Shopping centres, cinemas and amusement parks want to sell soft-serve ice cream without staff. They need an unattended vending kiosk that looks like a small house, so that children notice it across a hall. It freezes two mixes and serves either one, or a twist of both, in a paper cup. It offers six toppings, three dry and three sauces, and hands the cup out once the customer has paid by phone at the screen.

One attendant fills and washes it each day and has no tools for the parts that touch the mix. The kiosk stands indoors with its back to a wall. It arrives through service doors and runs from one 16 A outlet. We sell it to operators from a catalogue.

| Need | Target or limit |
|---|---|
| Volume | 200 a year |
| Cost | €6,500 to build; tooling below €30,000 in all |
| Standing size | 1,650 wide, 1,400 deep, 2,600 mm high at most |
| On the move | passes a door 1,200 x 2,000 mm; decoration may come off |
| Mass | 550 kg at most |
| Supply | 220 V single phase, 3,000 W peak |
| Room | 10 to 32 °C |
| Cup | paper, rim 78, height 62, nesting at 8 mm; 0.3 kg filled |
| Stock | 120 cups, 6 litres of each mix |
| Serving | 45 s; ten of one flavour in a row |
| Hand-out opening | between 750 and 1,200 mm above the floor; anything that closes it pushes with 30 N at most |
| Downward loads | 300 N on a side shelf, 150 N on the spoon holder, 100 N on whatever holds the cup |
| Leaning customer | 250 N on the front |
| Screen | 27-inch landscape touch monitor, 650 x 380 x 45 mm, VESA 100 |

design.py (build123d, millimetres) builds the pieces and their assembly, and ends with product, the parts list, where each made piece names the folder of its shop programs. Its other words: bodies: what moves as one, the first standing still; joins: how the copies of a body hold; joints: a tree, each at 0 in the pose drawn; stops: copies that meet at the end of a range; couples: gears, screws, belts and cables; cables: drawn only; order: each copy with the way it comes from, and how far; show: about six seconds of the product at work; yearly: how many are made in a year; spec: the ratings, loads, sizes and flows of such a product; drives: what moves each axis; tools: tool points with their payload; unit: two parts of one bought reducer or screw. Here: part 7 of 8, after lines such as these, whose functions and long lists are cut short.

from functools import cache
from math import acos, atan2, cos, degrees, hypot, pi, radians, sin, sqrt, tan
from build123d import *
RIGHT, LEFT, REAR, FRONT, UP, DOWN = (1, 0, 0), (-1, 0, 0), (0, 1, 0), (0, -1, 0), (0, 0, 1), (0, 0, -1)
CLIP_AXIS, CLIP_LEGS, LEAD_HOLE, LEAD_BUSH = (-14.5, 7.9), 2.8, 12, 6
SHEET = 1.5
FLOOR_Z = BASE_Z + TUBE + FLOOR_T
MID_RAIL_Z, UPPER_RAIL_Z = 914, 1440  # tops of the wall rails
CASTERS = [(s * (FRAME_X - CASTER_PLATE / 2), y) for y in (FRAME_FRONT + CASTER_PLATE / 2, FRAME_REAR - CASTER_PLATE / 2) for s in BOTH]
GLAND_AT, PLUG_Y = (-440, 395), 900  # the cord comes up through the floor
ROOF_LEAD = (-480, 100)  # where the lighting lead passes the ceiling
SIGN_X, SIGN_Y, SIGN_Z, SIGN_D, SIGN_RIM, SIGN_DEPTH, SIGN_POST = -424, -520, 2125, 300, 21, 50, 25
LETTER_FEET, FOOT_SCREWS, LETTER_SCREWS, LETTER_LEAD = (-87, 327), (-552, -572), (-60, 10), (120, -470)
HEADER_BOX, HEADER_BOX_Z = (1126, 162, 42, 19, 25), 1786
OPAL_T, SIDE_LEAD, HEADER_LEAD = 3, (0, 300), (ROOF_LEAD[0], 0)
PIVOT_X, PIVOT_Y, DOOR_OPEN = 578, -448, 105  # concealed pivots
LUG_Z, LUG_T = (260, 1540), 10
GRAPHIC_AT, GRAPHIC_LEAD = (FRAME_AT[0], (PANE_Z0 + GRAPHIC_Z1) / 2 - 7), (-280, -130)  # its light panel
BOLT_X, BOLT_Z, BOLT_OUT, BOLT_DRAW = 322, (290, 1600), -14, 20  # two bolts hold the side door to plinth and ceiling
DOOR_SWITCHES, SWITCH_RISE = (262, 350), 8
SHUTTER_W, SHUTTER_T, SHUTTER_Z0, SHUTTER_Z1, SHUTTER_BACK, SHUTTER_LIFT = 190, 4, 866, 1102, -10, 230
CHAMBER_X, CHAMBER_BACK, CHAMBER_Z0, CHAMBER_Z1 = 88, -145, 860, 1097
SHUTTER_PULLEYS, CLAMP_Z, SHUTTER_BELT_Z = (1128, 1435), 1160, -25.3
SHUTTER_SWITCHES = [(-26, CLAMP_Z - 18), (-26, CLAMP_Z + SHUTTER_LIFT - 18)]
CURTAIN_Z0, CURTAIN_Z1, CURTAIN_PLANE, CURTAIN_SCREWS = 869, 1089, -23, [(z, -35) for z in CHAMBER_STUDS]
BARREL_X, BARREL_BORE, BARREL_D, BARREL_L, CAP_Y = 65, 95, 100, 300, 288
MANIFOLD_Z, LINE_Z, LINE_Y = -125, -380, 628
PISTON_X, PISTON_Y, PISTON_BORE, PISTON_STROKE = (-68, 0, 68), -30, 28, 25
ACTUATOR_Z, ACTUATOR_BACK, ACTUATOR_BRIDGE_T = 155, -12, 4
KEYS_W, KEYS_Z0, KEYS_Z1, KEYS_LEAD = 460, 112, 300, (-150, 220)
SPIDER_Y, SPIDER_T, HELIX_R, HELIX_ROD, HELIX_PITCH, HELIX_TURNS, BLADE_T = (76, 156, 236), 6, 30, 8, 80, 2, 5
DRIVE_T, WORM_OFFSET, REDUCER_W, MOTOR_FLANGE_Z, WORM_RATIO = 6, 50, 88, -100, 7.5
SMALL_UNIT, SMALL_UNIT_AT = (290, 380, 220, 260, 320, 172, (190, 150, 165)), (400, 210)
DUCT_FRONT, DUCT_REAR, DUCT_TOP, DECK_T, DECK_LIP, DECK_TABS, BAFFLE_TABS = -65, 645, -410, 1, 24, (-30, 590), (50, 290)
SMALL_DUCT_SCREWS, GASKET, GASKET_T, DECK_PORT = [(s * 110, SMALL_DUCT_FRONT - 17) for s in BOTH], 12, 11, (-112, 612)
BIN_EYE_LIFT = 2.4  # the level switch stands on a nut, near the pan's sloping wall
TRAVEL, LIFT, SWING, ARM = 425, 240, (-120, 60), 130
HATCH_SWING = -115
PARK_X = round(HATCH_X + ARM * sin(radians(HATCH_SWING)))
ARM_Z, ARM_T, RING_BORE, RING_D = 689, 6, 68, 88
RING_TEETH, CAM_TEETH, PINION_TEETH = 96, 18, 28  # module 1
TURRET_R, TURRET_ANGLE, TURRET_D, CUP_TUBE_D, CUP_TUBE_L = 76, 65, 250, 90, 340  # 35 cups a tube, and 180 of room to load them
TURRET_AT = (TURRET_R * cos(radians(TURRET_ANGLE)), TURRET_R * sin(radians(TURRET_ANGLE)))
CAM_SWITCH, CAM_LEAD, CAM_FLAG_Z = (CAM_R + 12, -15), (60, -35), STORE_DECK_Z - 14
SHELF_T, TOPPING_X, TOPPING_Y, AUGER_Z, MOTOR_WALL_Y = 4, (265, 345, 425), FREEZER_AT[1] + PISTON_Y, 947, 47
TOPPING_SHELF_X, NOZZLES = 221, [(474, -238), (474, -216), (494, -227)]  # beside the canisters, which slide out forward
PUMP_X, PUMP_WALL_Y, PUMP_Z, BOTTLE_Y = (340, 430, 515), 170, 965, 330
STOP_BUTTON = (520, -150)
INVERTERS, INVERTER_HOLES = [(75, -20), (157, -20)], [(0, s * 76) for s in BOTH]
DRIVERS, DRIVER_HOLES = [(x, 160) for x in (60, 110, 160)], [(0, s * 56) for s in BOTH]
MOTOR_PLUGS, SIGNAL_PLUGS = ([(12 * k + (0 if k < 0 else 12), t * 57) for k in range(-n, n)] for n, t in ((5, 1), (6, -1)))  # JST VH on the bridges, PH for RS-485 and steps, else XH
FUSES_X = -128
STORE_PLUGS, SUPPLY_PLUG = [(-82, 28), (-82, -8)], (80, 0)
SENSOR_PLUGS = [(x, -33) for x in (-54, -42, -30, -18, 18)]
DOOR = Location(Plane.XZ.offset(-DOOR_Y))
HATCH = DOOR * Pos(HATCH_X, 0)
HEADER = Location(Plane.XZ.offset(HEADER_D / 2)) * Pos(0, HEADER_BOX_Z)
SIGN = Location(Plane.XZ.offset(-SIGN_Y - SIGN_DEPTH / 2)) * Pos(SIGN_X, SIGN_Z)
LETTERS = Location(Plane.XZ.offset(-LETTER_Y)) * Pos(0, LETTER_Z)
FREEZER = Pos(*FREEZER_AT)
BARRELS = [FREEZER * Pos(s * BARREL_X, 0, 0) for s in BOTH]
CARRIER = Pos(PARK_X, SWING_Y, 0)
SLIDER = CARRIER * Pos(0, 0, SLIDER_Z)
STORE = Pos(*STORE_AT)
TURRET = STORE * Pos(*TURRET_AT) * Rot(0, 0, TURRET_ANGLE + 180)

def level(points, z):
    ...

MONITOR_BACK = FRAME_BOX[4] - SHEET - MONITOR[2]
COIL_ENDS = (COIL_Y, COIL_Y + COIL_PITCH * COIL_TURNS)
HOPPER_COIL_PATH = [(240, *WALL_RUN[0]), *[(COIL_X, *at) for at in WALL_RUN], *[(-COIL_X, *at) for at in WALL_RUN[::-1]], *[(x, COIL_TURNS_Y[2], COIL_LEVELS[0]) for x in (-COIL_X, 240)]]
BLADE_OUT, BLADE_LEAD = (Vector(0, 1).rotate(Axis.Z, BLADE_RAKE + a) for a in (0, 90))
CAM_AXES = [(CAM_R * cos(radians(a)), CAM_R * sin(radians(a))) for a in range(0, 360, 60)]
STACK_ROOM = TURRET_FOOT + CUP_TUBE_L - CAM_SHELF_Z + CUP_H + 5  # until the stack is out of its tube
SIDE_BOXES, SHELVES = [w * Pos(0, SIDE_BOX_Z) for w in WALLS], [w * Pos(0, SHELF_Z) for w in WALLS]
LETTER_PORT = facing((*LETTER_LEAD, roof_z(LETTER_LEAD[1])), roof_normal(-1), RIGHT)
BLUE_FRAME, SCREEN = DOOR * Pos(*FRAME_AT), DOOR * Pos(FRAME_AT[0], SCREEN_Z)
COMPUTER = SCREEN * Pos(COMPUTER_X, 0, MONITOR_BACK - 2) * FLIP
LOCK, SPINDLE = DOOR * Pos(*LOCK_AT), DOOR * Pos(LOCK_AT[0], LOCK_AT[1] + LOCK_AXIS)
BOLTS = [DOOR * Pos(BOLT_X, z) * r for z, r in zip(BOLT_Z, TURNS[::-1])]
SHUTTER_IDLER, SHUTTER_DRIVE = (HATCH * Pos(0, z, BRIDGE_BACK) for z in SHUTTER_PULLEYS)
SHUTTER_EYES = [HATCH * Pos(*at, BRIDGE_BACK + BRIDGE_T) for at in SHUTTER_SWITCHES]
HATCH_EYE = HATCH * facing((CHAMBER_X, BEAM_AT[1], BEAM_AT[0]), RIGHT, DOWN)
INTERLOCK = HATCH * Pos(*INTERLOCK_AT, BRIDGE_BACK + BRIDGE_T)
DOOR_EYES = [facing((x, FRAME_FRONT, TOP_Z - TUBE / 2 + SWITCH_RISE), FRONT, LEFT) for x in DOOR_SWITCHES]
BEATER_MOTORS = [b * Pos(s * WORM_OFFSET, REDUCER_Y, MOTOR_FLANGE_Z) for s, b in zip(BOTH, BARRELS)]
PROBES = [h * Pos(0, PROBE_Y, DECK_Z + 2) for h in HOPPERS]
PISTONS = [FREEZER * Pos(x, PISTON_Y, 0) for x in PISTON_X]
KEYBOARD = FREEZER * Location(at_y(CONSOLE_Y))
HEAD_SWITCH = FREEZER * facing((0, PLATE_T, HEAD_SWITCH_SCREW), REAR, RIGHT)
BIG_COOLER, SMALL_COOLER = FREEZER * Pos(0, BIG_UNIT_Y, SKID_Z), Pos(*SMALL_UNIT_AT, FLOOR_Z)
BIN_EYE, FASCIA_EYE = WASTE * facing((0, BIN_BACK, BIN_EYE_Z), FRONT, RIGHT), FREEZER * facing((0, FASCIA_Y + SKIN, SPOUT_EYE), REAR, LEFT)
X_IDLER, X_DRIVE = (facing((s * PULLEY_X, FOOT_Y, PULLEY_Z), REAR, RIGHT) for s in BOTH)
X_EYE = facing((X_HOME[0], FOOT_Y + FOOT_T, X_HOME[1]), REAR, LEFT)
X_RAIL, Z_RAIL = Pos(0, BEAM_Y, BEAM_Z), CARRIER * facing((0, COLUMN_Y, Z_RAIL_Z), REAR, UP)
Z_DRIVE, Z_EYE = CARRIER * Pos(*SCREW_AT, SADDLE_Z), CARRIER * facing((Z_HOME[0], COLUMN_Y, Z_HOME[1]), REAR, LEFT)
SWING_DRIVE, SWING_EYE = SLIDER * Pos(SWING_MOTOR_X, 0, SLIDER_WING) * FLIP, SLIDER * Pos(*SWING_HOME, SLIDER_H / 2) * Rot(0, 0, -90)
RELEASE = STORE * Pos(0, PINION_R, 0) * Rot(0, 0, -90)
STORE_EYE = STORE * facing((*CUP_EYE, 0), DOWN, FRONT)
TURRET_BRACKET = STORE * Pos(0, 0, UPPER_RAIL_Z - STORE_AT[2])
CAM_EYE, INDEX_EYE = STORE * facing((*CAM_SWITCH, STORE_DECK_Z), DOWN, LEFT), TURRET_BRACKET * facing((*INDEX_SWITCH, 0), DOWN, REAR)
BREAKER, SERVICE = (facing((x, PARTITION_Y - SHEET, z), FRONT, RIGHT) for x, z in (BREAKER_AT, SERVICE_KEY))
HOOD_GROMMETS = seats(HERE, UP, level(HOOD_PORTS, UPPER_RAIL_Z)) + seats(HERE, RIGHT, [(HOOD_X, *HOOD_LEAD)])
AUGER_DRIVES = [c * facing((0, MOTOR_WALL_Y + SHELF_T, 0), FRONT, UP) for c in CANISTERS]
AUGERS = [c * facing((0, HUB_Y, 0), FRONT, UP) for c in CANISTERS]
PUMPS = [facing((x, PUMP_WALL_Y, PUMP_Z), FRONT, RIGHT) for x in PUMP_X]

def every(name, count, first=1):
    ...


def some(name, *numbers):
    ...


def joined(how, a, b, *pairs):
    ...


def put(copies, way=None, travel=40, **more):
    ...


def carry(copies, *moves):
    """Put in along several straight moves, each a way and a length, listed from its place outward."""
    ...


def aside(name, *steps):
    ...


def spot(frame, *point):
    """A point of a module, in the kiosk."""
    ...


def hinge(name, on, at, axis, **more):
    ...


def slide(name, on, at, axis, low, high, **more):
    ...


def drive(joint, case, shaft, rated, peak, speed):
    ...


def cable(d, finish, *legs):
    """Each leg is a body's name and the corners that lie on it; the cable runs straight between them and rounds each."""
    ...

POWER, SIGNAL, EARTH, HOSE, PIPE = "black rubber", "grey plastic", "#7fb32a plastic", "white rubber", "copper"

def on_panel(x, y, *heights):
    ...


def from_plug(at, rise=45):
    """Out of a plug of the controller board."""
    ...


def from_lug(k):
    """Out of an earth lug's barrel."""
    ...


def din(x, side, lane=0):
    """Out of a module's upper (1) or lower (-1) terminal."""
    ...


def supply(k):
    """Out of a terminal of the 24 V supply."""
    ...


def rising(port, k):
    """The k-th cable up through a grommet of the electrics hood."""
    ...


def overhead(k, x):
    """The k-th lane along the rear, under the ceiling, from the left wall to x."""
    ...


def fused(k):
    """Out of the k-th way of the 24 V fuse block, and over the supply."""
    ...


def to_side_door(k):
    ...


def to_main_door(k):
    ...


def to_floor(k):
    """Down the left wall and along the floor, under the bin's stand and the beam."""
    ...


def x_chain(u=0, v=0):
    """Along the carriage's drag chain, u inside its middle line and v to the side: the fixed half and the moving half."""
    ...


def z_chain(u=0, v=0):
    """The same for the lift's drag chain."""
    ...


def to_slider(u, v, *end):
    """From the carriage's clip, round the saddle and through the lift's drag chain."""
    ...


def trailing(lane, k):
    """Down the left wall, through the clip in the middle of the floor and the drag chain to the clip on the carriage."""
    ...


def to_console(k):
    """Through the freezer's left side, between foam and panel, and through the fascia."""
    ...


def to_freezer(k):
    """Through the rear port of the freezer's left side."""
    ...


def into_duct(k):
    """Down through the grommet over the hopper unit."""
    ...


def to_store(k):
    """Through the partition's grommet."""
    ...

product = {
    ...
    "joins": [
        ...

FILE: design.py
        *joined("weld", "Bolt case", "Side door", (1, 1), (2, 1)),
        *joined("weld", "Stud strip", "Side door", (1, 1), (2, 1)),
        # Aluminium and stainless: TIG
        *joined("weld", "Barge board", "Roof", (1, 1), (2, 1)),
        *joined("weld", "Gable", "Roof", (1, 1), (2, 1)),
        *joined("weld", "Cresting", "Roof"),
        *joined("weld", "Roof", "Sign post"),
        *joined("weld", "Sign drum", "Sign post"),
        *joined("weld", "Sign back", "Sign drum"),
        *joined("weld", "Chamber floor", "Chamber"),
        *joined("weld", "Chamber top", "Chamber"),
        *joined("weld", "Freezer post", "Skid", (1, 1), (2, 2), (3, 2), (4, 1)),
        *joined("weld", "Bulkhead", "Freezer post", (1, 1), (1, 2), (2, 3), (2, 4)),
        *joined("weld", "Cylinder", "Bulkhead", (1, 1), (1, 2), (2, 1), (2, 2)),
        *joined("weld", "Cylinder", "Front plate", (1, 1), (2, 1)),
        *joined("weld", "Head stud", "Front plate", (1, 1), (2, 1), (3, 1), (4, 1)),
        *joined("weld", "Cylinder cap", "Cylinder", (1, 1), (2, 2)),
        *joined("weld", "Feed tube", "Cylinder", (1, 1), (2, 2)),
        *joined("weld", "Hopper end", "Left hopper", (1, 1), (2, 1)),
        *joined("weld", "Hopper end", "Right hopper", (3, 1), (4, 1)),
        *joined("weld", "Left hopper", "Top deck"),
        *joined("weld", "Right hopper", "Top deck"),
        *joined("weld", "Feed tube", "Left hopper"),
        *joined("weld", "Feed tube", "Right hopper", (2, 1)),
        *joined("weld", "Top deck", "Freezer post", (1, 1), (1, 2), (1, 3), (1, 4)),
        *joined("weld", "Spider", "Beater shaft", (1, 1), (2, 1), (3, 1), (4, 2), (5, 2), (6, 2)),
        *joined("weld", "Flight", "Beater shaft", (1, 1), (2, 1), (3, 1), (4, 2), (5, 2), (6, 2)),
        *joined("weld", "Beater helix", "Spider", (1, 1), (1, 2), (1, 3), (2, 4), (2, 5), (2, 6)),
        *joined("weld", "Head surround", "Fascia"),
        *joined("weld", "Console end", "Console", (1, 1), (2, 1)),
        *joined("weld", "Drip tray end", "Drip tray", (1, 1), (2, 1)),
        *joined("weld", "Drain", "Drip tray"),
        *joined("weld", "Cup arm", "Swing post"),
        *joined("weld", "Dropper post", "Store deck", (1, 1), (2, 1), (3, 1)),
        *joined("weld", "Dropper shell", "Store deck"),
        *joined("weld", "Turret disc", "Turret shaft", (1, 1), (2, 1)),
        *joined("weld", "Auger wire", "Auger hub", (1, 1), (2, 2), (3, 3)),
        *joined("weld", "Canister back", "Canister", (1, 1), (2, 2), (3, 3)),
        *joined("weld", "Canister front", "Canister", (1, 1), (2, 2), (3, 3)),
        *joined("weld", "Canister spout", "Canister front", (1, 1), (2, 2), (3, 3)),
        *joined("solder", "Evaporator coil", "Cylinder", (1, 1), (2, 2)),
        *joined("solder", "Evaporator coil", "Valve block", (1, 1), (2, 1)),
        *joined("solder", "Evaporator coil", "Accumulator", (1, 1), (2, 1)),
        *joined("solder", "Suction line", "Accumulator"),
        *joined("solder", "Liquid line", "Valve block"),
        *joined("solder", "Suction line", "Freezing unit suction pipe"),
        *joined("solder", "Liquid line", "Freezing unit drier"),
        *joined("solder", "Hopper coil", "Left hopper"),
        *joined("solder", "Hopper coil", "Right hopper"),
        # Acrylic foam tape on metal, solvent cement between acrylic pieces, silicone on rubber and magnets; poured foam sticks by itself
        *joined("glue", "Side opal", "Side rim", (1, 1), (2, 2)),
        *joined("glue", "Side light", "Side opal", (1, 1), (2, 2)),
        *joined("glue", "Header opal", "Header rim"),
        *joined("glue", "Header light", "Header opal"),
        *joined("glue", "Sign light", "Sign back"),
        *joined("glue", "Sign face", "Sign ring"),
        *joined("glue", "Sign ring", "Sign drum"),
        *joined("glue", "Left character", "Letter board"),
        *joined("glue", "Middle character", "Letter board"),
        *joined("glue", "Right character", "Letter board"),
        *joined("glue", "Big dot", "Letter board", (1, 1), (2, 1), (3, 1), (4, 1)),
        *joined("glue", "Small dot", "Letter board", (1, 1), (2, 1), (3, 1), (4, 1), (5, 1)),
        *joined("glue", "Letter light", "Letter board"),
        *joined("glue", "Glass", "Door frame"),
        *joined("glue", "Graphic panel", "Glass"),
        *joined("glue", "Graphic light", "Main door"),
        *joined("glue", "Door buffer", "Cross tube", (1, 3)),
        *joined("glue", "Door buffer", "Door stop", (2, 1)),
        *joined("glue", "Vent mesh", "Upper rear panel"),
        *joined("glue", "Electrics mesh", "Upper rear panel"),
        *joined("glue", "Shutter edge", "Shutter"),
        *joined("glue", "Shutter magnet", "Shutter"),
        *joined("glue", "Shutter magnet", "Head", (2, 1)),
        *joined("glue", "Freezer gasket", "Freezer baffle"),
        *joined("glue", "Duct gasket", "Duct baffle"),
        *joined("glue", "Suction lagging", "Suction line"),
        *joined("glue", "Instruction panel", "Side door"),
        *joined("glue", "Key panel", "Console"),
        *joined("glue", "Setting block", "Door frame band", (1, 1), (2, 1)),
        *joined("glue", "Door magnet", "Main door cap", (1, 2)),
        *joined("glue", "Door magnet", "Side door cap", (2, 2)),
        *joined("glue", "Post liner", "Sign post"),
        *joined("glue", "Barrel foam", "Bulkhead", (1, 1), (1, 2)),
        *joined("glue", "Hopper foam", "Top deck"),
        *joined("glue", "Tube collar", "Cup tube", (1, 1), (2, 2), (3, 3), (4, 4)),
        # Pressed in
        *joined("press", "Floor stud", "Floor", (1, 1), (2, 1), (3, 1), (4, 1), (5, 1), (6, 1), (7, 1), (8, 1)),
        *joined("press", "Guide stud", "Stud strip", (1, 1), (2, 1), (3, 1), (4, 1), (5, 2), (6, 2), (7, 2), (8, 2)),
        *joined("press", "Standoff", "Electrical plate", (1, 1), (2, 1), (3, 1), (4, 1), (5, 1), (6, 1)),
        *joined("press", "Earth stud", "Electrical plate", (1, 1), (2, 1), (3, 1)),
        *joined("press", "Earth stud", "Floor", (4, 1)),
        *joined("press", "Earth stud", "Freezer side", (5, 1)),
        *joined("press", "Earth stud", "Lower rear panel", (6, 1)),
        *joined("press", "Earth stud", "Upper rear panel", (7, 1)),
        *joined("press", "Earth stud", "Shutter bridge", (8, 1)),
        *joined("press", "Pivot bush", "Door lug", (1, 1), (2, 2), (3, 3), (4, 4)),
        *joined("press", "Shaft bush", "Cylinder cap", (1, 1), (2, 2)),
        *joined("press", "Head bush", "Head", (1, 1), (2, 1)),
        *joined("press", "Screw bush", "Column cap"),
        *joined("press", "Swing bearing", "Slider", (1, 1), (2, 1)),
        *joined("press", "Swing bearing ring", "Swing post", (1, 1), (2, 1)),
        *joined("press", "Swing flag", "Swing post"),
        *joined("press", "Turret bush", "Store deck"),
        *joined("press", "Cable bush", "Dropper base"),
        # Inside bought units: the keys and readouts lie under the panel's foil, and the dial is keyed to the pad's spindle
        *joined("glue", "Key", "Key panel", (1, 1), (2, 1), (3, 1), (4, 1), (5, 1), (6, 1), (7, 1), (8, 1), (9, 1), (10, 1), (11, 1), (12, 1), (13, 1), (14, 1), (15, 1), (16, 1)),
        *joined("glue", "Readout", "Key panel", (1, 1), (2, 1)),
        *joined("press", "Caster dial", "Caster pad", (1, 1), (2, 2), (3, 3), (4, 4)),
        # Rivet nuts are set after coating
        *joined("crimp", "Chimney nut", "Chimney", (1, 1), (2, 1), (3, 2), (4, 2)),
        *joined("crimp", "Frame nut", "Rear upright", (1, 1), (2, 1), (3, 1), (4, 2), (5, 2), (6, 2), (7, 1), (8, 1), (9, 1), (10, 2), (11, 2), (12, 2)),
        *joined("crimp", "Frame nut", "Wall rail", (13, 1), (14, 1), (15, 2), (16, 2), (17, 5), (18, 5), (19, 5), (20, 6), (21, 6), (22, 6), (23, 4), (24, 4), (25, 4), (26, 4), (27, 4), (28, 4), (29, 3), (30, 3), (31, 3), (32, 7), (33, 7), (34, 7), (35, 3), (36, 7), (37, 3), (38, 7), (39, 3), (40, 7), (41, 5), (42, 5), (43, 6), (44, 6)),
        *joined("crimp", "Frame nut", "Floor", (45, 1)),
        *joined("crimp", "Frame nut", "Floor", (47, 1), (48, 1), (49, 1), (50, 1), (51, 1), (52, 1)),
        *joined("crimp", "Frame nut", "Cross tube", (53, 1), (54, 1), (55, 2), (56, 2)),
        *joined("crimp", "Frame nut", "Wall rail", (57, 7), (58, 7), (59, 7)),
        *joined("crimp", "Inlet nut", "Machine deck", (1, 1), (2, 1)),
        *joined("crimp", "Partition nut", "Partition", (1, 1), (2, 1)),
        *joined("crimp", "Frame nut", "Door rib", (46, 1)),
        *joined("crimp", "Bearer nut", "Bearer", (1, 1), (2, 1), (3, 2), (4, 2)),
        *joined("crimp", "Switch nut", "Cross tube", (1, 3), (2, 3)),
        *joined("crimp", "Rib nut", "Door rib", (1, 1), (2, 1), (3, 2), (4, 2), (5, 1)),
        *joined("crimp", "Deck nut", "Top deck", (1, 1), (2, 1), (3, 1), (4, 1)),
        *joined("crimp", "Plate nut", "Electrical plate", (1, 1), (2, 1), (3, 1), (4, 1), (5, 1), (6, 1), (7, 1), (8, 1), (9, 1), (10, 1), (11, 1), (12, 1)),
        *joined("crimp", "Roof nut", "Roof", (1, 1), (2, 1), (3, 1), (4, 1)),
        *joined("crimp", "Gable nut", "Gable", (1, 1), (2, 1), (3, 2), (4, 2)),
        # Snapped in
        *joined("snap", "Cup sleeve", "Dropper base"),
        *joined("snap", "Console plug", "Console", (1, 1), (2, 1)),
        *joined("snap", "Ceiling grommet", "Ledge plate"),
        *joined("snap", "Roof grommet", "Roof"),
        *joined("snap", "Partition grommet", "Partition"),
        *joined("snap", "Freezer grommet", "Freezer side", (1, 1), (2, 1), (3, 2), (4, 2)),
        *joined("snap", "Freezer grommet", "Fascia", (5, 1)),
        # Clipped on, or laid in
        *joined("clamp", "Terminals", "Top-hat rail"),
        *joined("clamp", "Contactor", "Top-hat rail", (1, 1), (2, 1), (3, 1), (4, 1)),
        *joined("clamp", "Fuse block", "Top-hat rail"),
        *joined("rests", "Spout", "Head", (1, 1), (2, 1), (3, 1)),
        *joined("rests", "Air tube", "Feed tube", (1, 1), (2, 2)),
        *joined("rests", "Hopper lid", "Top deck", (1, 1), (2, 1)),
        *joined("rests", "Waste bin", "Bin stand", (1, 1), (1, 2)),
        *joined("rests", "Cup", "Cup arm"),
        *joined("rests", "Tube collar", "Turret disc", (1, 1), (2, 1), (3, 1), (4, 1)),
        *joined("rests", "Canister lid", "Canister back", (1, 1), (2, 2), (3, 3)),
        *joined("rests", "Canister lid", "Canister front", (1, 1), (2, 2), (3, 3)),
        *joined("rests", "Sauce bottle", "Sauce rack", (1, 1), (2, 1), (3, 1)),
    ],
    "joints": [
        slide("carriage", "frame", spot(X_RAIL, PARK_X, 0, 0), RIGHT, -TRAVEL - PARK_X, TRAVEL - PARK_X),
        hinge("carriage motor", "frame", spot(X_DRIVE), REAR),
        hinge("carriage idler", "frame", spot(X_IDLER), REAR),
        slide("lift", "carriage", spot(SLIDER), UP, 0, LIFT, after={"swing": HATCH_SWING}),
        hinge("lead screw", "carriage", spot(Z_DRIVE), UP),
        hinge("swing", "lift", spot(SLIDER), UP, range=list(SWING)),
        hinge("swing motor", "lift", spot(SWING_DRIVE), UP),
        *[hinge(f"{side} beater", "frame", spot(p), REAR) for side, p in zip(("left", "right"), BARRELS)],
        *[hinge(f"{side} rotor", "frame", spot(p), UP) for side, p in zip(("left", "right"), BEATER_MOTORS)],
        *[slide(f"{side} piston", "frame", spot(p), UP, 0, PISTON_STROKE) for side, p in zip(("left", "twist", "right"), PISTONS)],
        hinge("cup release", "frame", spot(RELEASE), UP),
        hinge("ring gear", "frame", spot(STORE), UP),
        *[hinge(f"cam {k + 1}", "frame", spot(STORE, x, y, 0), UP) for k, (x, y) in enumerate(CAM_AXES)],
        hinge("turret", "frame", spot(TURRET), UP, after={"cup stack": 115}),
        slide("cup stack", "turret", spot(STORE), UP, 0, STACK_ROOM, holds_by="hand", comes_out=True),  # it sinks onto the cams by its own weight
        *[hinge(f"auger {k + 1}", "frame", spot(p), REAR) for k, p in enumerate(AUGERS)],
        *[hinge(f"wheel {k + 1}", "frame", [x - 45, y, 31.5], REAR) for k, (x, y) in enumerate(CASTERS)],
        hinge("main door", "frame", [-PIVOT_X, PIVOT_Y, LUG_Z[0]], DOWN, range=[0, DOOR_OPEN], after={"lock": 90}, holds_by="hand"),
        hinge("lock", "main door", spot(SPINDLE), FRONT, range=[0, 90], holds_by=["Lock-1", "Lock handle-1"]),
        hinge("side door", "frame", [PIVOT_X, PIVOT_Y, LUG_Z[0]], UP, range=[0, DOOR_OPEN], after={"lower bolt": BOLT_DRAW, "upper bolt": -BOLT_DRAW}, holds_by="hand"),
        slide("lower bolt", "side door", spot(BOLTS[0], 0, 0, BOLT_OUT), UP, 0, BOLT_DRAW, holds_by=["Bolt case-1", "Bolt-1"]),
        slide("upper bolt", "side door", spot(BOLTS[1], 0, 0, BOLT_OUT), UP, -BOLT_DRAW, 0, holds_by=["Bolt case-2", "Bolt-2"]),
        slide("shutter", "side door", spot(HATCH, 0, CLAMP_Z, SHUTTER_BACK), UP, 0, SHUTTER_LIFT),
        hinge("shutter motor", "side door", spot(SHUTTER_DRIVE), REAR),
        hinge("shutter idler", "side door", spot(SHUTTER_IDLER), REAR),
    ],
    "stops": [
        {"joint": "carriage", "at": -TRAVEL - PARK_X, "between": ["Beam runner-1", "Beam buffer-1"]},
        {"joint": "carriage", "at": TRAVEL - PARK_X, "between": ["Beam runner-1", "Beam buffer-2"]},
        {"joint": "lift", "at": 0, "between": ["Column runner-1", "Lift buffer-1"]},
        {"joint": "lift", "at": LIFT, "between": ["Column runner-1", "Lift buffer-2"]},
        {"joint": "shutter", "at": 0, "between": ["Shutter clamp-1", "Shutter buffer-1"]},
        {"joint": "shutter", "at": SHUTTER_LIFT, "between": ["Shutter clamp-1", "Shutter buffer-2"]},
        {"joint": "cup stack", "at": 0, "between": ["Cup stack-1", "Cup cam-1"]},
        {"joint": "main door", "at": 0, "between": ["Main door-1", "Door buffer-1"]},
        {"joint": "main door", "at": DOOR_OPEN, "between": ["Main door-1", "Frame lug-1"]},
        {"joint": "side door", "at": 0, "between": ["Side door-1", "Door buffer-1"]},
        {"joint": "side door", "at": DOOR_OPEN, "between": ["Side door-1", "Frame lug-3"]},
    ],
    "couples": [
        {"follows": "carriage motor", "drive": "carriage", "ratio": 360 / (5 * 20), "between": ["Carriage pulley-1", "Belt block-1"], "belt": "Carriage belt-1"},
        {"follows": "carriage idler", "drive": "carriage motor", "between": ["Carriage idler-1", "Carriage pulley-1"], "belt": "Carriage belt-1"},
        {"follows": "lead screw", "drive": "lift", "ratio": -360 / 3, "between": ["Lead screw-1", "Lead nut-1"], "unit": True},
        {"follows": "swing motor", "drive": "swing", "between": ["Swing motor pulley-1", "Swing pulley-1"], "belt": "Swing belt-1"},
        {"follows": "left rotor", "drive": "left beater", "ratio": WORM_RATIO, "between": ["Worm-1", "Worm wheel-1"], "unit": True},
        {"follows": "right rotor", "drive": "right beater", "ratio": -WORM_RATIO, "between": ["Worm-2", "Worm wheel-2"], "unit": True},
        {"follows": "ring gear", "drive": "cup release", "ratio": -PINION_TEETH / RING_TEETH, "between": ["Ring gear-1", "Dropper pinion-1"]},
        *[{"follows": f"cam {k}", "drive": "ring gear", "ratio": -RING_TEETH / CAM_TEETH, "between": [f"Cup cam-{k}", "Ring gear-1"]} for k in range(1, 7)],
        {"follows": "shutter motor", "drive": "shutter", "ratio": 360 / (2 * 30), "between": ["Shutter pulley-1", "Shutter clamp-1"], "belt": "Shutter belt-1"},
        {"follows": "shutter idler", "drive": "shutter motor", "between": ["Shutter idler-1", "Shutter pulley-1"], "belt": "Shutter belt-1"},
    ],
    "drives": [
        drive("carriage", "Carriage motor-1", "Carriage motor shaft-1", 70, 115, 300),
        drive("lift", "Lift motor-1", "Lead screw-1", 290, 800, 75),
        drive("swing", "Swing motor-1", "Swing motor shaft-1", 1.1, 1.6, 90),
        *[drive(f"{side} beater", f"Beater motor-{k}", f"Beater motor shaft-{k}", 33, 65, 1120) for k, side in enumerate(("left", "right"), 1)],
        *[drive(f"{side} piston", f"Draw actuator-{k}", f"Draw rod-{k}", 200, 300, 15) for k, side in enumerate(("left", "twist", "right"), 1)],
        drive("cup release", "Release motor-1", "Release motor shaft-1", 1, 2, 180),
        drive("turret", "Turret motor-1", "Turret motor shaft-1", 3.5, 7, 60),
        *[drive(f"auger {k}", f"Auger motor-{k}", f"Auger motor shaft-{k}", 1, 2, 360) for k in (1, 2, 3)],
        drive("shutter", "Shutter motor-1", "Shutter motor shaft-1", 20, 22, 100),  # the clutch slips at 0.2 N m on the pulley's radius of 9.55
    ],
    "tools": [{"on": "Cup arm-1", "at": spot(CARRIER, 0, ARM, ARM_Z), "payload_kg": 0.3}],
    # 220 V, 16 A: plug, gland in the floor, breaker on the partition, terminals. From the terminals: the 24 V supply; contactor 1 to both inverters
    #   (4.2 A out each) and the beater motors; contactor 2 to the freezing unit (7 A); contactor 3 to the hopper unit (2 A). The freezer's panel freezes
    #   one cylinder at a time and holds the hopper unit off meanwhile, which keeps all under 3000 W. Frame, freezer, rear panels and doors each have an earth.
    # 24 V steady, 6 A of the supply's 14.6, through the fuse block: screen, computer, lights, the stepper drivers' logic, and the freezer's panel, whose
    #   multicore reads the probes and works the valve block, contactors 2 and 3 and the inverters.
    # Contactor 1: its coil runs through the stop button, the head switch and both door switches. The service key bridges the door switches here only, so that the
    #   freezer can be primed, washed and drawn off from its own keys with the door open, but never with its head off. One pole switches 24 V, 8 A, to the controller board and to
    #   contactor 4; another lies in the coil of contactor 2, so the cylinders are never chilled with the beaters dead. Hopper cooling stays on.
    # Contactor 4 feeds the motor side of the three stepper drivers (carriage and lift 2.8 A, swing 1.7 A; each cable also carries its encoder). Its coil
    #   runs through the second contacts of both door switches and the shutter interlock: the carrier is dead whenever a door or the hatch is open.
    # Controller board: four bridges of 3.6 A (three draw actuators, shutter); eight low-side switches (cup release, turret, three augers, three
    #   pumps); inputs for three home switches, cup eye, two shutter switches, hatch beam, light curtain, spout eye, cam switch, index switch, bin
    #   switch and two Hall encoders; step outputs; RS-485. Nothing is drawn unless the spout eye sees a cup in the ring; the curtain reverses the shutter.
    "cables": [
        cable(10, POWER, ("frame", (GLAND_AT[0], PLUG_Y - 25, 18), *level([GLAND_AT], 18), *level([GLAND_AT], 600), *[spot(BREAKER, 0, -5.5, z) for z in (-150, -LEAD_BUSH)])),
        cable(10, POWER, ("frame", *[spot(BREAKER, 0, 5.5, z) for z in (-LEAD_BUSH, -150)], (-520, 330, 820), *din(120, -1)[::-1])),
        *[cable(5, POWER, ("frame", *din(84 - 8 * k, -1, 6 * k), *din(x + 8, -1, 6 * k)[::-1])) for k, x in enumerate((0, -42, -84))],
        cable(5, POWER, ("frame", *din(68, 1), *supply(0)[::-1])),
        *[cable(6, POWER, ("frame", *din(10 - 8 * k, 1, 14 + 8 * k), *on_panel(x - 20, y - 90, 60 + 8 * k), *on_panel(x - 20, y - 68, 70 + 8 * k))) for k, (x, y) in enumerate(INVERTERS)],
        *[cable(8, POWER, ("frame", *on_panel(x + 15, y - 68, 100), *on_panel(x + 15, y - 130, 115), *to_freezer(k), spot(m, -40, 160, -105 + 9 * k), spot(m, 0, 124, -100)))
          for k, ((x, y), m) in enumerate(zip(INVERTERS, BEATER_MOTORS))],
        cable(8, POWER, ("frame", *din(-50, -1), *to_freezer(2), (-200, 425, 690), *[spot(FREEZER, *DECK_PORT, DUCT_TOP + z) for z in (80, 20, -20, -60)], (-60, 380, 380), (-38, 318, 335))),
        cable(5, POWER, ("frame", *din(92, -1, 14), *to_freezer(3), (-255, 300, 690), (-255, 180, 690), (-200, -60, 720), spot(FREEZER, -BARREL_X, COIL_ENDS[0] + 12, MANIFOLD_Z - 40))),
        cable(7, POWER, ("frame", *din(-92, -1), *to_freezer(4), (-180, 400, 720), (100, 400, 720), (175, 340, 710), (250, 340, 710), *into_duct(0), (400, 420, 300), (400, 368, 290))),
        cable(4, POWER, ("frame", *supply(1), *din(-8, 1, 20)[::-1])),
        cable(4, POWER, ("frame", *din(-14, 1), *on_panel(20, -90, 85), *on_panel(10, 100, 75), *from_plug(SUPPLY_PLUG)[::-1])),
        cable(4, POWER, ("frame", *din(-14, 1, 6), *on_panel(8, -100, 70), *din(28, 1, 6)[::-1])),
        *[cable(4, POWER, ("frame", *din(36, 1, 6 + 5 * k), *on_panel(28, -90, 92 + 5 * k), *on_panel(26, 80, 92 + 5 * k), *on_panel(x, y - 70, 60), *on_panel(x, y - 45, 55))) for k, (x, y) in enumerate(DRIVERS)],
        *[cable(3, POWER, ("frame", *din(76, 1, 4 * k), *on_panel(24, -105, 110 + 4 * k), *on_panel(24, 80, 110 + 4 * k), *on_panel(x + 8, y - 70, 42), *on_panel(x + 8, y - 45, 42))) for k, (x, y) in enumerate(DRIVERS)],
        *[cable(3, SIGNAL, ("frame", *from_plug(at, 35), *on_panel(x - 10, y - 72, 32 + 4 * k), *on_panel(x, y - 45, 28))) for k, (at, (x, y)) in enumerate(zip(SIGNAL_PLUGS[9:], DRIVERS))],
        cable(4, POWER, ("frame", *supply(2), *on_panel(-10, -250, 105), *din(FUSES_X, -1, 12)[::-1])),
        cable(4, POWER, ("frame", *fused(7)[:2], *on_panel(-90, -125, 95), *on_panel(70, -125, 95), *din(72, 1, 10)[::-1])),
        *[cable(3, SIGNAL, ("frame", *din(86 + 5 * k, 1, 6), *on_panel(70, -132 - 5 * k, 84), *on_panel(x + 20, -132 - 5 * k, 84), *din(x, 1, 14)[::-1])) for k, x in enumerate((-42, -84))],
        *[cable(3, SIGNAL, ("frame", *din(98 + 5 * k, 1), *on_panel(x, y - 84, 40), *on_panel(x, y - 68, 45))) for k, (x, y) in enumerate(INVERTERS)],
        # Stop circuit
        cable(4, SIGNAL, ("frame", *din(0, -1, 24), *on_panel(-20, -250, 130), *on_panel(-20, 200, 130), *overhead(0, 520), (530, 250, 1400), (540, 110, 1000), (540, 100, 870), (520, -100, 840), (*STOP_BUTTON, MID_RAIL_Z - 44))),
        *[cable(3, SIGNAL, ("frame", *din(-6 - 5 * k, -1, 24), *on_panel(-30 - 5 * k, -250, 130), *on_panel(-30 - 5 * k, 200, 130), *rising(0, 4 + k), (-440, -200 - 5 * k, 1600), (-300, -390 - 5 * k, 1615), (x - 50, -400, 1612), (x, -416, 1620), spot(p, 0, 21, 4)))
          for k, (x, p) in enumerate(zip(DOOR_SWITCHES, DOOR_EYES))],
        cable(3, SIGNAL, ("frame", *din(6, -1, 24), (-470, 150, 860), *[spot(SERVICE, 0, 0, z) for z in (-100, -44 - SHEET)])),
        cable(3, SIGNAL, ("frame", *din(12, -1, 24), *on_panel(12, -235, 140), *to_console(-1)[:-2], *[spot(FREEZER, *p) for p in ((-150, 38, 200), (-60, 27.7, 110), (-50, 27.7, 62), (-20, 27.7, 62))], spot(HEAD_SWITCH, 0, -5, 2))),
        cable(3, SIGNAL, ("frame", *din(-12, -1, 12), *on_panel(-24, -255, 60), *din(-36, -1, 12)[::-1])),
        cable(3, SIGNAL, ("frame", *din(0, -1, 12), *on_panel(16, -255, 60), *din(32, -1, 12)[::-1])),
        cable(3, SIGNAL, ("frame", *din(42, -1, 24), *on_panel(-12, -250, 140), *on_panel(-12, 200, 140)), *to_side_door(5), ("side door", (510, -425, 1515), (515, -440, 1480), (515, -440, 1170), spot(INTERLOCK, 5, 12, 5))),
        # Cup carrier
        *[cable(d, POWER, (near, *fixed), (far, *moving)) for d, near, far, (fixed, moving) in ((16, "frame", "carriage", x_chain()), (12, "carriage", "lift", z_chain()))],
        cable(6, POWER, ("frame", *on_panel(*DRIVERS[0], 76, 140), *to_floor(0), (-60, -347, FLOOR_Z + 4), (440, -345, FLOOR_Z + 4), (515, -345, 240), (515, -355, 317))),
        cable(6, POWER, ("frame", *on_panel(*DRIVERS[1], 76, 140)), *trailing(1, 0), ("carriage", (278, -372, 266), spot(Z_DRIVE, 0, 0, -74))),
        cable(6, POWER, ("frame", *on_panel(*DRIVERS[2], 76, 140)), *trailing(2, 2), *to_slider(1.5, 1.5, spot(SWING_DRIVE, 0, 18, -50))),
        cable(3, SIGNAL, ("frame", *from_plug(SIGNAL_PLUGS[0]), *to_floor(3)[:-1], (-405, -270, 260), spot(X_EYE, 0, -5, 2))),
        cable(3, SIGNAL, ("frame", *from_plug(SIGNAL_PLUGS[1])), *trailing(4, 1), ("carriage", (240, -384, 262), (228, -392, 370), (250, -394, 400), spot(Z_EYE, 5, 10, 4))),
        cable(3, SIGNAL, ("frame", *from_plug(SIGNAL_PLUGS[2])), *trailing(5, 3), *to_slider(-2.5, -2.5, (365, -384, 482), spot(SWING_EYE, 0, 21, 5))),
        # Cup store
        cable(4, POWER, ("frame", *from_plug(STORE_PLUGS[0]), *to_store(0), (-462, -45, 805), spot(RELEASE, -92, 0, -16.5))),
        cable(4, POWER, ("frame", *from_plug(STORE_PLUGS[1]), *rising(0, 6), (-545, -40, 1470), (-548, -158, 1465), spot(TURRET_BRACKET, TURRET_AT[0] - 92, TURRET_AT[1], 19.5))),
        cable(3, SIGNAL, ("frame", *from_plug(SIGNAL_PLUGS[3]), *to_store(1), (-400, -30, 802), (-360, -130, 810), spot(STORE_EYE, -5, 8, 4))),
        cable(3, SIGNAL, ("frame", *from_plug(SENSOR_PLUGS[0]), *to_store(2), (-400, -36, 806), (-340, -150, 800), *[spot(STORE, *CAM_LEAD, z) for z in (-40, -8, 20, 84)], spot(CAM_EYE, 0, -5, 2))),
        cable(3, SIGNAL, ("frame", *from_plug(SENSOR_PLUGS[1]), *rising(0, 7), (-490, -90, 1470), (-490, -110, 1426), spot(INDEX_EYE, 0, -5, 2))),
        # Freezer
        *[cable(4, POWER, ("frame", *from_plug(at), *to_console(k), spot(p, -25, 0, 285), spot(p, 0, 0, ACTUATOR_Z + 100))) for k, (at, p) in enumerate(zip(MOTOR_PLUGS, PISTONS))],
        *[cable(4, SIGNAL, ("frame", *start, *to_console(3 + k), *[spot(KEYBOARD, KEYS_LEAD[0] + 5 * k - 2.5, KEYS_LEAD[1] + rise, z) for rise, z in ((70, -60), (0, -40), (0, -LEAD_BUSH))]))
          for k, start in enumerate((from_plug(SIGNAL_PLUGS[8]), din(104, -1, 14) + on_panel(104, -230, 140)))],
        *[cable(3, SIGNAL, ("frame", spot(p, 0, 6, 6), spot(p, 0, 60, 10), *[spot(HOOD_GROMMETS[2], 5 * k, 0, z) for z in (40, -40)], *on_panel(110 + 10 * k, -115, 140), *din(110 + 10 * k, 1)[::-1])) for k, p in enumerate(PROBES)],
        cable(3, SIGNAL, ("frame", *from_plug(SENSOR_PLUGS[2], 150), *to_freezer(5), (-250, 300, 670), (-250, 180, 670), (-120, -100, 670), spot(FASCIA_EYE, 5, 12, 5))),
        cable(3, SIGNAL, ("frame", *from_plug(SENSOR_PLUGS[3], 130), (-440, 130, 800), *[spot(BIN_EYE, 0, -20, z) for z in (-40, 6)], spot(BIN_EYE, 0, -5, BIN_EYE_LIFT + 2))),
        cable(8, PIPE, ("frame", spot(FREEZER, *HOPPER_COIL_PATH[-1]), (240, 170, 1046), (245, 210, 900), *into_duct(1), (268, 445, 250), spot(SMALL_COOLER, 13 - SMALL_UNIT[0] / 2, SMALL_UNIT[1] / 2, 80))),
        cable(8, PIPE, ("frame", spot(FREEZER, *HOPPER_COIL_PATH[0]), (256, 170, 1156), (262, 200, 900), *into_duct(2), (532, 445, 320), spot(SMALL_COOLER, SMALL_UNIT[0] / 2 - 13, SMALL_UNIT[1] / 2, 140))),
        # Toppings
        *[cable(4, POWER, ("frame", *from_plug(at), *overhead(1 + k, x), (x, 330, 1480), (x, 80, 1200), spot(p, 92, 0, -16.5))) for k, (at, x, p) in enumerate(zip(MOTOR_PLUGS[4:], TOPPING_X, AUGER_DRIVES))],
        *[cable(4, POWER, ("frame", *from_plug(at), *overhead(4 + k, x), (x + 15, 330, 1460), (x + 15, 250, 1200), (x + 12, 248, 990), spot(p, 0, 0, -44))) for k, (at, x, p) in enumerate(zip(MOTOR_PLUGS[7:], PUMP_X, PUMPS))],
        *[cable(6, HOSE, ("frame", (x, BOTTLE_Y, 780), (x, BOTTLE_Y, 1100), (x - 5, 250, 1120), (x - 9, 158, 1050), spot(p, -9, 30, 14))) for x, p in zip(PUMP_X, PUMPS)],
        *[cable(6, HOSE, ("frame", spot(p, 9, 30, 14), (x + 9, 150, 1080), (480 + 8 * k, 90, 1090), (480 + 8 * k, -150, 1090), (*at, 1040), (*at, MID_RAIL_Z + SHELF_T + 18))) for k, (x, at, p) in enumerate(zip(PUMP_X, NOZZLES, PUMPS))],
        # Doors
        cable(5, POWER, ("frame", *fused(0), *on_panel(-100, 200, 120)), *to_main_door(0), ("main door", (-420, -395, 1500), *[spot(COMPUTER, -40, -20, z) for z in (55, 28)])),
        cable(4, SIGNAL, ("frame", *from_plug(SIGNAL_PLUGS[7])), *to_main_door(1), ("main door", (-410, -390, 1510), *[spot(COMPUTER, -20, -30, z) for z in (55, 28)])),
        cable(6, POWER, ("main door", spot(COMPUTER, 20, 55, 14), (-310, -425, 1300), spot(SCREEN, -150, -130, MONITOR_BACK))),
        cable(4, POWER, ("frame", *fused(1), *on_panel(-106, 200, 120)), *to_main_door(2), ("main door", (-455, -415, 1500), (-465, -415, 1300), (-485, -445, 1150), (-485, -445, 520),
              *[spot(DOOR * Pos(*GRAPHIC_AT), *GRAPHIC_LEAD, z) for z in (-30, -LEAD_BUSH)])),
        cable(4, POWER, ("frame", *from_plug(MOTOR_PLUGS[3])), *to_side_door(0), ("side door", (440, -365, 1475), spot(SHUTTER_DRIVE, -25, 0, -33))),
        *[cable(3, SIGNAL, ("frame", *from_plug(at)), *to_side_door(1 + k), ("side door", (410, -425, 1515), (390 + 5 * k, -440, 1480), (390 + 5 * k, -438, z + 40), spot(p, -5, 12, 5)))
          for k, (at, (_, z), p) in enumerate(zip(SIGNAL_PLUGS[4:], SHUTTER_SWITCHES, SHUTTER_EYES))],
        cable(3, SIGNAL, ("frame", *from_plug(SIGNAL_PLUGS[6])), *to_side_door(3), ("side door", (470, -410, 1440), (465, -405, 1200), (536, -392, 1130), spot(HATCH_EYE, 0, 21, 4))),
        cable(3, SIGNAL, ("frame", *from_plug(SENSOR_PLUGS[4])), *to_side_door(6), ("side door", (476, -410, 1440), (472, -405, 1200), (536, -415, 1125), spot(HATCH, CHAMBER_X + 5, CURTAIN_Z1 + 3, CURTAIN_PLANE - 12))),
        cable(3, SIGNAL, ("side door", *[spot(HATCH, s * (CHAMBER_X + 5), CURTAIN_Z1 + rise, CURTAIN_PLANE - 6) for s, rise in ((1, 3), (1, 14), (0.7, 14), (-0.7, 14), (-1, 14), (-1, 3))])),
        # Earths
        cable(4, EARTH, ("frame", *din(132, 1), *on_panel(202, -135, 30), *on_panel(202, 240, 30), *from_lug(2)[::-1])),
        cable(4, EARTH, ("frame", *from_lug(0)), *to_main_door(3), ("main door", (-470, -385, 1560), *from_lug(8)[::-1])),
        cable(4, EARTH, ("frame", *from_lug(1)), *to_side_door(4), ("side door", (478, -392, 1440), *from_lug(7)[::-1])),
        *[cable(4, EARTH, ("frame", *din(128 + 2 * k, -1, 5 * k), *way, *from_lug(3 + k)[::-1])) for k, way in enumerate((
            [(-505, 310, 800), (-490, 280, 300)], [(-490, 320, 800), (-350, 250, 560)], [(-470, 360, 820), (-490, 420, 520)], [(-470, 400, 930), (-485, 425, 1200)]))],

        # Lights
        cable(4, POWER, ("frame", *fused(2), *on_panel(-112, 200, 120), *rising(0, 8), (-500, 30, 1530), (-560, 0, 1542), spot(SIDE_BOXES[0], *SIDE_LEAD, -LEAD_BUSH))),
        cable(4, POWER, ("frame", *fused(3), *on_panel(20, 200, 120), *overhead(14, 520), (515, 330, 1584), (520, 40, 1560), (565, 0, 1542), spot(SIDE_BOXES[1], *SIDE_LEAD, -LEAD_BUSH))),
        *[cable(4, POWER, ("frame", *fused(4 + k), *on_panel(-80 + 6 * k, 200, 125), *rising(0, 9 + k), (ROOF_LEAD[0] + 6 * k - 6, ROOF_LEAD[1], 1600), (ROOF_LEAD[0] + 6 * k - 6, ROOF_LEAD[1], 1730), *way)) for k, way in enumerate((
            [(ROOF_LEAD[0], -460, HEADER_BOX_Z), spot(HEADER, *HEADER_LEAD, -LEAD_BUSH)],
            [(SIGN_X, -440, 1860), *[(SIGN_X, SIGN_Y, z) for z in (1905, 1935, 1985, 2010)], spot(SIGN, 0, 60 - SIGN_D / 2, 14)],
            [(100, -400, 1860), spot(LETTER_PORT, 0, 0, -30), spot(LETTER_PORT, 0, 0, 30), (LETTER_LEAD[0], -485, 2030), spot(LETTERS, LETTER_LEAD[0], -15, -6)]))],
    ],
    "order": [
        # Frame. Set screws, pivot screws and all screws of the carrier and the drives get threadlocker
        put(every("Caster plate", 4)),
        put(every("Front upright", 2) + every("Rear upright", 2), UP),
        put(some("Cross tube", 1, 2), UP),
        put(some("Wall rail", 1, 2), UP),
        put(every("Bearer", 2), UP),
        aside("floor",
              put(["Floor-1"]),
              put(every("Floor stud", 8), DOWN, 25),
              put(["Earth stud-4"], DOWN, 15)),
        put(["@floor"], UP, 60),
        put(every("Sill", 2) + ["Chain trough-1"], UP),
        put(["Door stop-1"], UP),
        put(some("Wall rail", 3, 4, 7), UP),
        put(some("Wall rail", 5, 6), UP),
        put(some("Cross tube", 3, 4), UP),
        put(every("Frame lug", 4), FRONT),
        put(["Side panel-1"], LEFT),
        put(["Side panel-2"], RIGHT),
        put(some("Frame nut", 1, 2, 3, 4, 5, 6, 7, 8, 9, 10, 11, 12), REAR, 15),
        put(some("Frame nut", 13, 14, 15, 16), DOWN, 15),
        put(some("Frame nut", 17, 18, 19, 20, 21, 22, 23, 24, 25, 26, 27, 28, 29, 30, 31, 32, 33, 34, 45) + every("Bearer nut", 4) + every("Frame nut", 6, 47) + every("Frame nut", 3, 57), UP, 15),
        put(every("Frame nut", 4, 53), DOWN, 15),
        put(some("Frame nut", 35, 36, 37, 38, 39, 40, 41, 42), RIGHT, 15),
        put(some("Frame nut", 43, 44), LEFT, 15),
        put(every("Switch nut", 2), FRONT, 15),
        put(["Earth lug-4"], UP, 12),
        put(["Earth nut-4"], UP, 12),
        put(some("Cable clip", 1, 2), RIGHT, 10),
        put(some("Cable clip", 3, 4), LEFT, 10),
        carry(["Cable clip-5"], (UP, 100), (FRONT, 200)),
        put(some("Clip screw", 1, 2), RIGHT, 20),
        put(some("Clip screw", 3, 4), LEFT, 20),
        carry(["Clip screw-5"], (UP, 100), (FRONT, 200)),
        carry(["Carriage chain end-1"], (UP, 100), (FRONT, 200)),
        carry(some("Chain screw", 3, 4), (REAR, 15), (UP, 100), (FRONT, 200)),
        aside("plinth",
              put(["Plinth cap-1"]),
              put(["Plinth band-1"], DOWN),
              put(["Plinth band-2"], DOWN),
              put(every("Plinth tab", 4) + every("Plinth bearer", 2), DOWN)),
        put(["@plinth"], DOWN, 130),
        put(every("Plinth screw", 4) + every("Panel screw", 4), DOWN, 20),
        put(["Cable gland-1"], DOWN, 15),
        put(["Gland nut-1"], UP, 15),
        put(every("Caster", 4) + every("Caster wheel", 4) + every("Caster pad", 4) + every("Caster dial", 4), DOWN, 60),
        put(every("Caster screw", 16), DOWN, 20),
        put(every("Door buffer", 2), FRONT, 10),
        put(every("Door switch", 2), FRONT, 10),
        put(every("Door switch screw", 2), FRONT, 10),
        # Side light boxes and shelves
        aside("left light box",
              put(["Side rim-1"]),
              put(["Side rim band-1"], RIGHT),
              put(["Side rim band-2"], RIGHT),
              put(some("Side rim stud", 1, 2, 3, 4), RIGHT),
              put(["Side opal-1"], RIGHT),
              put(["Side light-1"], RIGHT),
              put(some("Rim spacer", 1, 2, 3, 4), RIGHT, 35)),
        put(["@left light box"], LEFT),
        aside("right light box",
              put(["Side rim-2"]),
              put(["Side rim band-3"], LEFT),
              put(["Side rim band-4"], LEFT),
              put(some("Side rim stud", 5, 6, 7, 8), LEFT),
              put(["Side opal-2"], LEFT),
              put(["Side light-2"], LEFT),
              put(some("Rim spacer", 5, 6, 7, 8), LEFT, 35)),
        put(["@right light box"], RIGHT),
        aside("left shelf",
              put(["Shelf-1"]),
              put(["Shelf back-1"], RIGHT),
              put(["Shelf end-1"], FRONT),
              put(["Shelf end-2"], REAR),
              put(some("Shelf stud", 1, 2), RIGHT)),
        put(["@left shelf"], LEFT),
        aside("right shelf",
              put(["Shelf-2"]),
              put(["Shelf back-2"], LEFT),
              put(["Shelf end-3"], REAR),
              put(["Shelf end-4"], FRONT),
              put(some("Shelf stud", 3, 4), LEFT)),
        put(["@right shelf"], RIGHT),
        carry(some("Flange nut", 1, 2, 3, 4) + some("Flange nut", 9, 10), (RIGHT, 60), (FRONT, 900)),
        carry(some("Flange nut", 5, 6, 7, 8) + some("Flange nut", 11, 12), (LEFT, 60), (FRONT, 900)),
        # Electrics
        aside("electrics",
              put(["Electrical plate-1"]),
              put(every("Standoff", 6) + some("Earth stud", 1, 2, 3), LEFT, 15),
              put(every("Plate nut", 12), RIGHT, 15),
              put(["Power supply-1", "Top-hat rail-1"] + every("Inverter", 2) + every("Stepper driver", 3), RIGHT),
              put(every("Supply screw", 4), LEFT, 10),
              put(every("Module screw", 4, 3) + every("Module screw", 6, 7) + every("Top-hat screw", 2), RIGHT, 15),
              put(["Controller board-1"], RIGHT, 15),
              put(every("Board screw", 6), RIGHT, 10),
              put(some("Earth lug", 1, 2, 3), RIGHT, 10),
              put(some("Earth nut", 1, 2, 3), RIGHT, 12),
              put(["Terminals-1"], REAR, 100),
              put(["Fuse block-1"] + every("Contactor", 4), FRONT, 230)),
        put(["@electrics"], RIGHT),
        put(every("Plate screw", 4), RIGHT, 15),
        put(["Hopper unit-1", "Hopper unit compressor-1", "Hopper unit suction pipe-1", "Hopper unit drier-1"], UP, 30),
        carry(every("Foot nut", 4), (UP, 20), (FRONT, 400), (UP, 100), (FRONT, 600)),
        aside("duct",
            put(["Duct-1"]),
            put(["Duct baffle-1"], DOWN, 240),
            put(["Duct front-1"], FRONT),
            put(["Duct gasket-1"], REAR, 10),
            put(["Lead grommet-1"], UP, 12)),
        carry(["@duct"], (FRONT, 15), (UP, 250), (LEFT, 40), (FRONT, 1000)),
        put(every("Panel screw", 2, 5), UP, 15),
        # Cup store
        carry(["Partition-1"], (RIGHT, 60), (FRONT, 700)),
        carry(every("Partition screw", 2), (RIGHT, 30), (FRONT, 700)),
        put(["Partition grommet-1"], FRONT, 10),
        put(every("Partition nut", 2) + ["Service key-1"], FRONT, 25),
        put(["Service contacts-1"], REAR, 20),
        put(["Breaker-1"], FRONT, 15),
        put(every("Module screw", 2), FRONT, 15),
        aside("hood",
            put(["Electrics hood-1"]),
            put(some("Lead grommet", 2, 3), UP, 12),
            put(["Lead grommet-4"], RIGHT, 12)),
        carry(["@hood"], (UP, 10), (RIGHT, 60), (REAR, 500)),
        carry(every("Panel screw", 3, 11), (UP, 20), (RIGHT, 60), (REAR, 500)),
        aside("dropper",
              put(["Store deck-1"]),
              put(every("Dropper post", 3), DOWN),
              put(["Dropper shell-1"], DOWN, 100),
              put(["Cam switch-1"], DOWN, 100),
              put(["Sensor screw-9"], DOWN, 100),
              put(["Turret bush-1"], UP, 10),
              aside("cup release",
                    put(["Dropper base-1"]),
                    put(["Release motor-1", "Release motor shaft-1"], DOWN, 25),
                    put(every("Release motor screw", 4), UP, 15),
                    put(["Cable bush-1"], DOWN, 12),
                    put(["Ring gear-1"], UP, 20),
                    put(["Cup sleeve-1"], UP, 20),
                    put(["Dropper pinion-1"], UP, 20),
                    carry(["Pinion screw-1"], (FRONT, 7), (UP, 30)),
                    put(every("Cup cam", 6), UP, 20)),
              put(["@cup release"], DOWN, 100),
              put(every("Store screw", 3), DOWN, 20),
              put(["Cup eye-1"], DOWN, 10),
              put(["Long sensor screw-5"], DOWN, 10)),
        carry(["@dropper"], (UP, 10), (RIGHT, 60), (FRONT, 700)),
        carry(every("Store screw", 3, 4), (UP, 20), (RIGHT, 60), (FRONT, 700)),
        aside("turret",
              put(["Turret shaft-1"]),
              put(["Turret disc-1"], DOWN, 15),
              put(["Turret disc-2"], UP, 220),
              put(["Index star-1"], UP, 15),
              put(some("Tube collar", 1, 2), FRONT, 150),
              put(some("Tube collar", 3, 4), REAR, 150),
              put(every("Cup tube", 4), UP, 350)),
        put(["@turret"], UP, 10),
        aside("turret drive",
              put(["Turret bracket-1"]),
              put(["Turret motor-1", "Turret motor shaft-1"], UP, 20),
              put(["Index switch-1"], DOWN, 10),
              put(["Sensor screw-10"], DOWN, 10),
              put(every("Turret motor screw", 4), DOWN, 10)),
        carry(["@turret drive"], (UP, 20), (RIGHT, 60), (FRONT, 700)),
        carry(every("Store screw", 3, 7), (UP, 20), (RIGHT, 30), (FRONT, 700)),
        put(["Turret shaft screw-1"], (-cos(radians(TURRET_ANGLE)), -sin(radians(TURRET_ANGLE)), 0), 10),
        # Toppings
        aside("toppings",
              put(["Topping shelf-1"]),
              put(every("Auger motor", 3) + every("Auger motor shaft", 3), REAR, 20),
              put(every("Auger motor screw", 12), FRONT, 10),
              aside("augers",
                    put(every("Auger hub", 3)),
                    put(every("Auger wire", 3), FRONT, 30)),
              put(["@augers"], FRONT, 20),
              put(every("Auger screw", 3), UP, 15),
              put(every("Sauce nozzle", 3), UP, 20),
              put(every("Nozzle nut", 3), DOWN, 15),
              put(["Stop button-1"], UP, 25),
              put(["Stop contacts-1"], DOWN, 20)),
        carry(["@toppings"], (UP, 10), (LEFT, 60), (FRONT, 700)),
        aside("sauces",
              put(["Sauce rack-1"]),
              put(every("Sauce pump", 3), FRONT, 50),
              put(every("Pump screw", 6), FRONT, 10)),
        carry(["@sauces"], (UP, 10), (LEFT, 60), (REAR, 500)),
        carry(some("Topping shelf screw", 1, 2, 3), (UP, 20), (LEFT, 30), (FRONT, 700)),
        carry(some("Topping shelf screw", 4, 5, 6), (UP, 20), (LEFT, 30), (REAR, 500)),
        aside("canisters",
              put(every("Canister", 3)),
              put(every("Canister back", 3), REAR),
              put(every("Canister front", 3), FRONT),
              put(every("Canister spout", 3), FRONT)),
        put(["@canisters"], FRONT, 230),
        put(every("Canister screw", 3), UP, 20),
        put(every("Canister lid", 3), UP, 20),
        put(every("Sauce bottle", 3), UP, 160),
        # Freezer
        aside("freezer",
              put(["Front plate-1"]),
              put(every("Head stud", 4), FRONT),
              put(every("Cylinder", 2), REAR),
              put(every("Cylinder cap", 2), REAR),
              put(["Bulkhead-1"], REAR, 300),
              put(every("Evaporator coil", 2), REAR, 300),
              put(["Bulkhead-2"], REAR),
              put(every("Feed tube", 2), UP),
              put(some("Freezer post", 1, 4), LEFT),
              put(some("Freezer post", 2, 3), RIGHT),
              put(["Machine deck-1"], DOWN, 350),
              put(every("Inlet nut", 2), FRONT, 15),
              put(every("Skid", 2), DOWN),
              aside("hoppers",
                    put(["Left hopper-1", "Right hopper-1"]),
                    put(some("Hopper end", 1, 3), FRONT),
                    put(some("Hopper end", 2, 4), REAR),
                    put(["Top deck-1"], UP),
                    put(["Hopper coil-1"], DOWN)),
              put(["@hoppers"], UP, 60),
              put(every("Deck nut", 4), UP, 15),
              put(["Valve block-1"], DOWN, 20),
              put(["Accumulator-1"], DOWN, 20),
              put(["Suction line-1"], RIGHT, 12),
              put(["Liquid line-1"], LEFT, 12),
              put(["Freezing unit-1", "Freezing unit compressor-1", "Freezing unit suction pipe-1", "Freezing unit drier-1"], FRONT, 700),
              put(every("Freezing unit screw", 4), UP, 15),
              aside("baffle",
                  put(["Freezer baffle-1"]),
                  put(["Freezer gasket-1"], REAR, 10)),
              put(["@baffle"], LEFT, 540),
              put(["Barrel foam-1"], in_place="poured"),
              put(["Hopper foam-1"], in_place="poured"),
              put(["Suction lagging-1"], in_place="wound"),
              put(["Freezer grommet-7"], UP, 12),
              put(every("Shaft bush", 2), REAR),
              aside("beater drives",
                    put(["Drive plate-1"]),
                    put(every("Reducer", 2) + every("Worm wheel", 2) + every("Worm", 2), REAR),
                    put(every("Reducer screw", 8), FRONT, 20),
                    put(every("Beater motor", 2) + every("Beater motor shaft", 2), DOWN, 45),
                    carry(some("Beater motor bolt", 1, 2, 5, 6), (UP, 22), (REAR, 150)),
                    carry(some("Beater motor bolt", 3, 4, 7, 8), (UP, 22), (FRONT, 150))),
              put(["@beater drives"], REAR, 60),
              put(every("Drive plate screw", 4), REAR, 15),
              put(["Head switch-1"], UP, 45),
              put(["Sensor screw-11"], REAR, 8),
              aside("fascia",
                    put(["Fascia-1"]),
                    put(["Head surround-1"], FRONT),
                    put(["Spout eye-1"], REAR, 10),
                    put(["Long sensor screw-2"], FRONT, 10),
                    put(["Sensor nut-2"], REAR, 8),
                    put(["Freezer grommet-5"], FRONT, 10)),
              put(["@fascia"], FRONT, 70),
              put(every("Fascia screw", 2), FRONT, 15),
              put(["Actuator bridge-1"], FRONT),
              put(every("Bridge screw", 4), FRONT, 15),
              aside("left side",
                    put(["Freezer side-1"]),
                    put(["Earth stud-5"], RIGHT, 15),
                    put(["Earth lug-5"] + some("Freezer grommet", 1, 2), LEFT, 12),
                    put(["Earth nut-5"], LEFT, 12)),
              put(["@left side"], LEFT),
              aside("right side",
                    put(["Freezer side-2"]),
                    put(some("Freezer grommet", 3, 4, 6), RIGHT, 12)),
              put(["@right side"], RIGHT),
              put(some("Freezer side screw", 1, 2, 3, 4, 5, 6), LEFT, 12),
              put(some("Freezer side screw", 7, 8, 9, 10, 11, 12), RIGHT, 12)),
        carry(["@freezer"], (UP, 105), (FRONT, 1000)),
        carry(every("Hold-down screw", 4), (UP, 90), (FRONT, 1000)),
        put(["Inlet panel-1"], FRONT),
        put(every("Cover screw", 2), FRONT, 15),
        put(every("Draw actuator", 3) + every("Draw rod", 3), UP, 30),
        put(every("Actuator screw", 6), FRONT, 12),
        put(every("Piston pin", 3), DOWN, 15),
        aside("console",
              put(["Console-1"]),
              put(["Console end-1"], LEFT),
              put(["Console end-2"], RIGHT),
              put(["Key panel-1"] + every("Readout", 2) + every("Key", 16), FRONT),
              put(every("Console plug", 2), FRONT, 12)),
        put(["@console"], FRONT, 130),
        put(every("Cover screw", 2, 3), UP, 15),
        # Beaters, seals, head and pistons go in and out by hand, with the console and the actuators in place
        aside("left beater",
            put(["Beater shaft-1"]),
            put(some("Spider", 1, 2, 3), FRONT, 280),
            put(["Beater helix-1"], FRONT, 300, lead=HELIX_PITCH, at=spot(BARRELS[0])),
            put(some("Flight", 1, 3), RIGHT, 15),
            put(["Flight-2"], LEFT, 15),
            put(["Shaft seal-1"], REAR, 100),
            put(["Scraper-1"], (BLADE_OUT.X, 0, -BLADE_OUT.Y), 15),
            put(["Scraper-2"], (-BLADE_OUT.X, 0, BLADE_OUT.Y), 15)),
        put(["@left beater"], FRONT, 380),
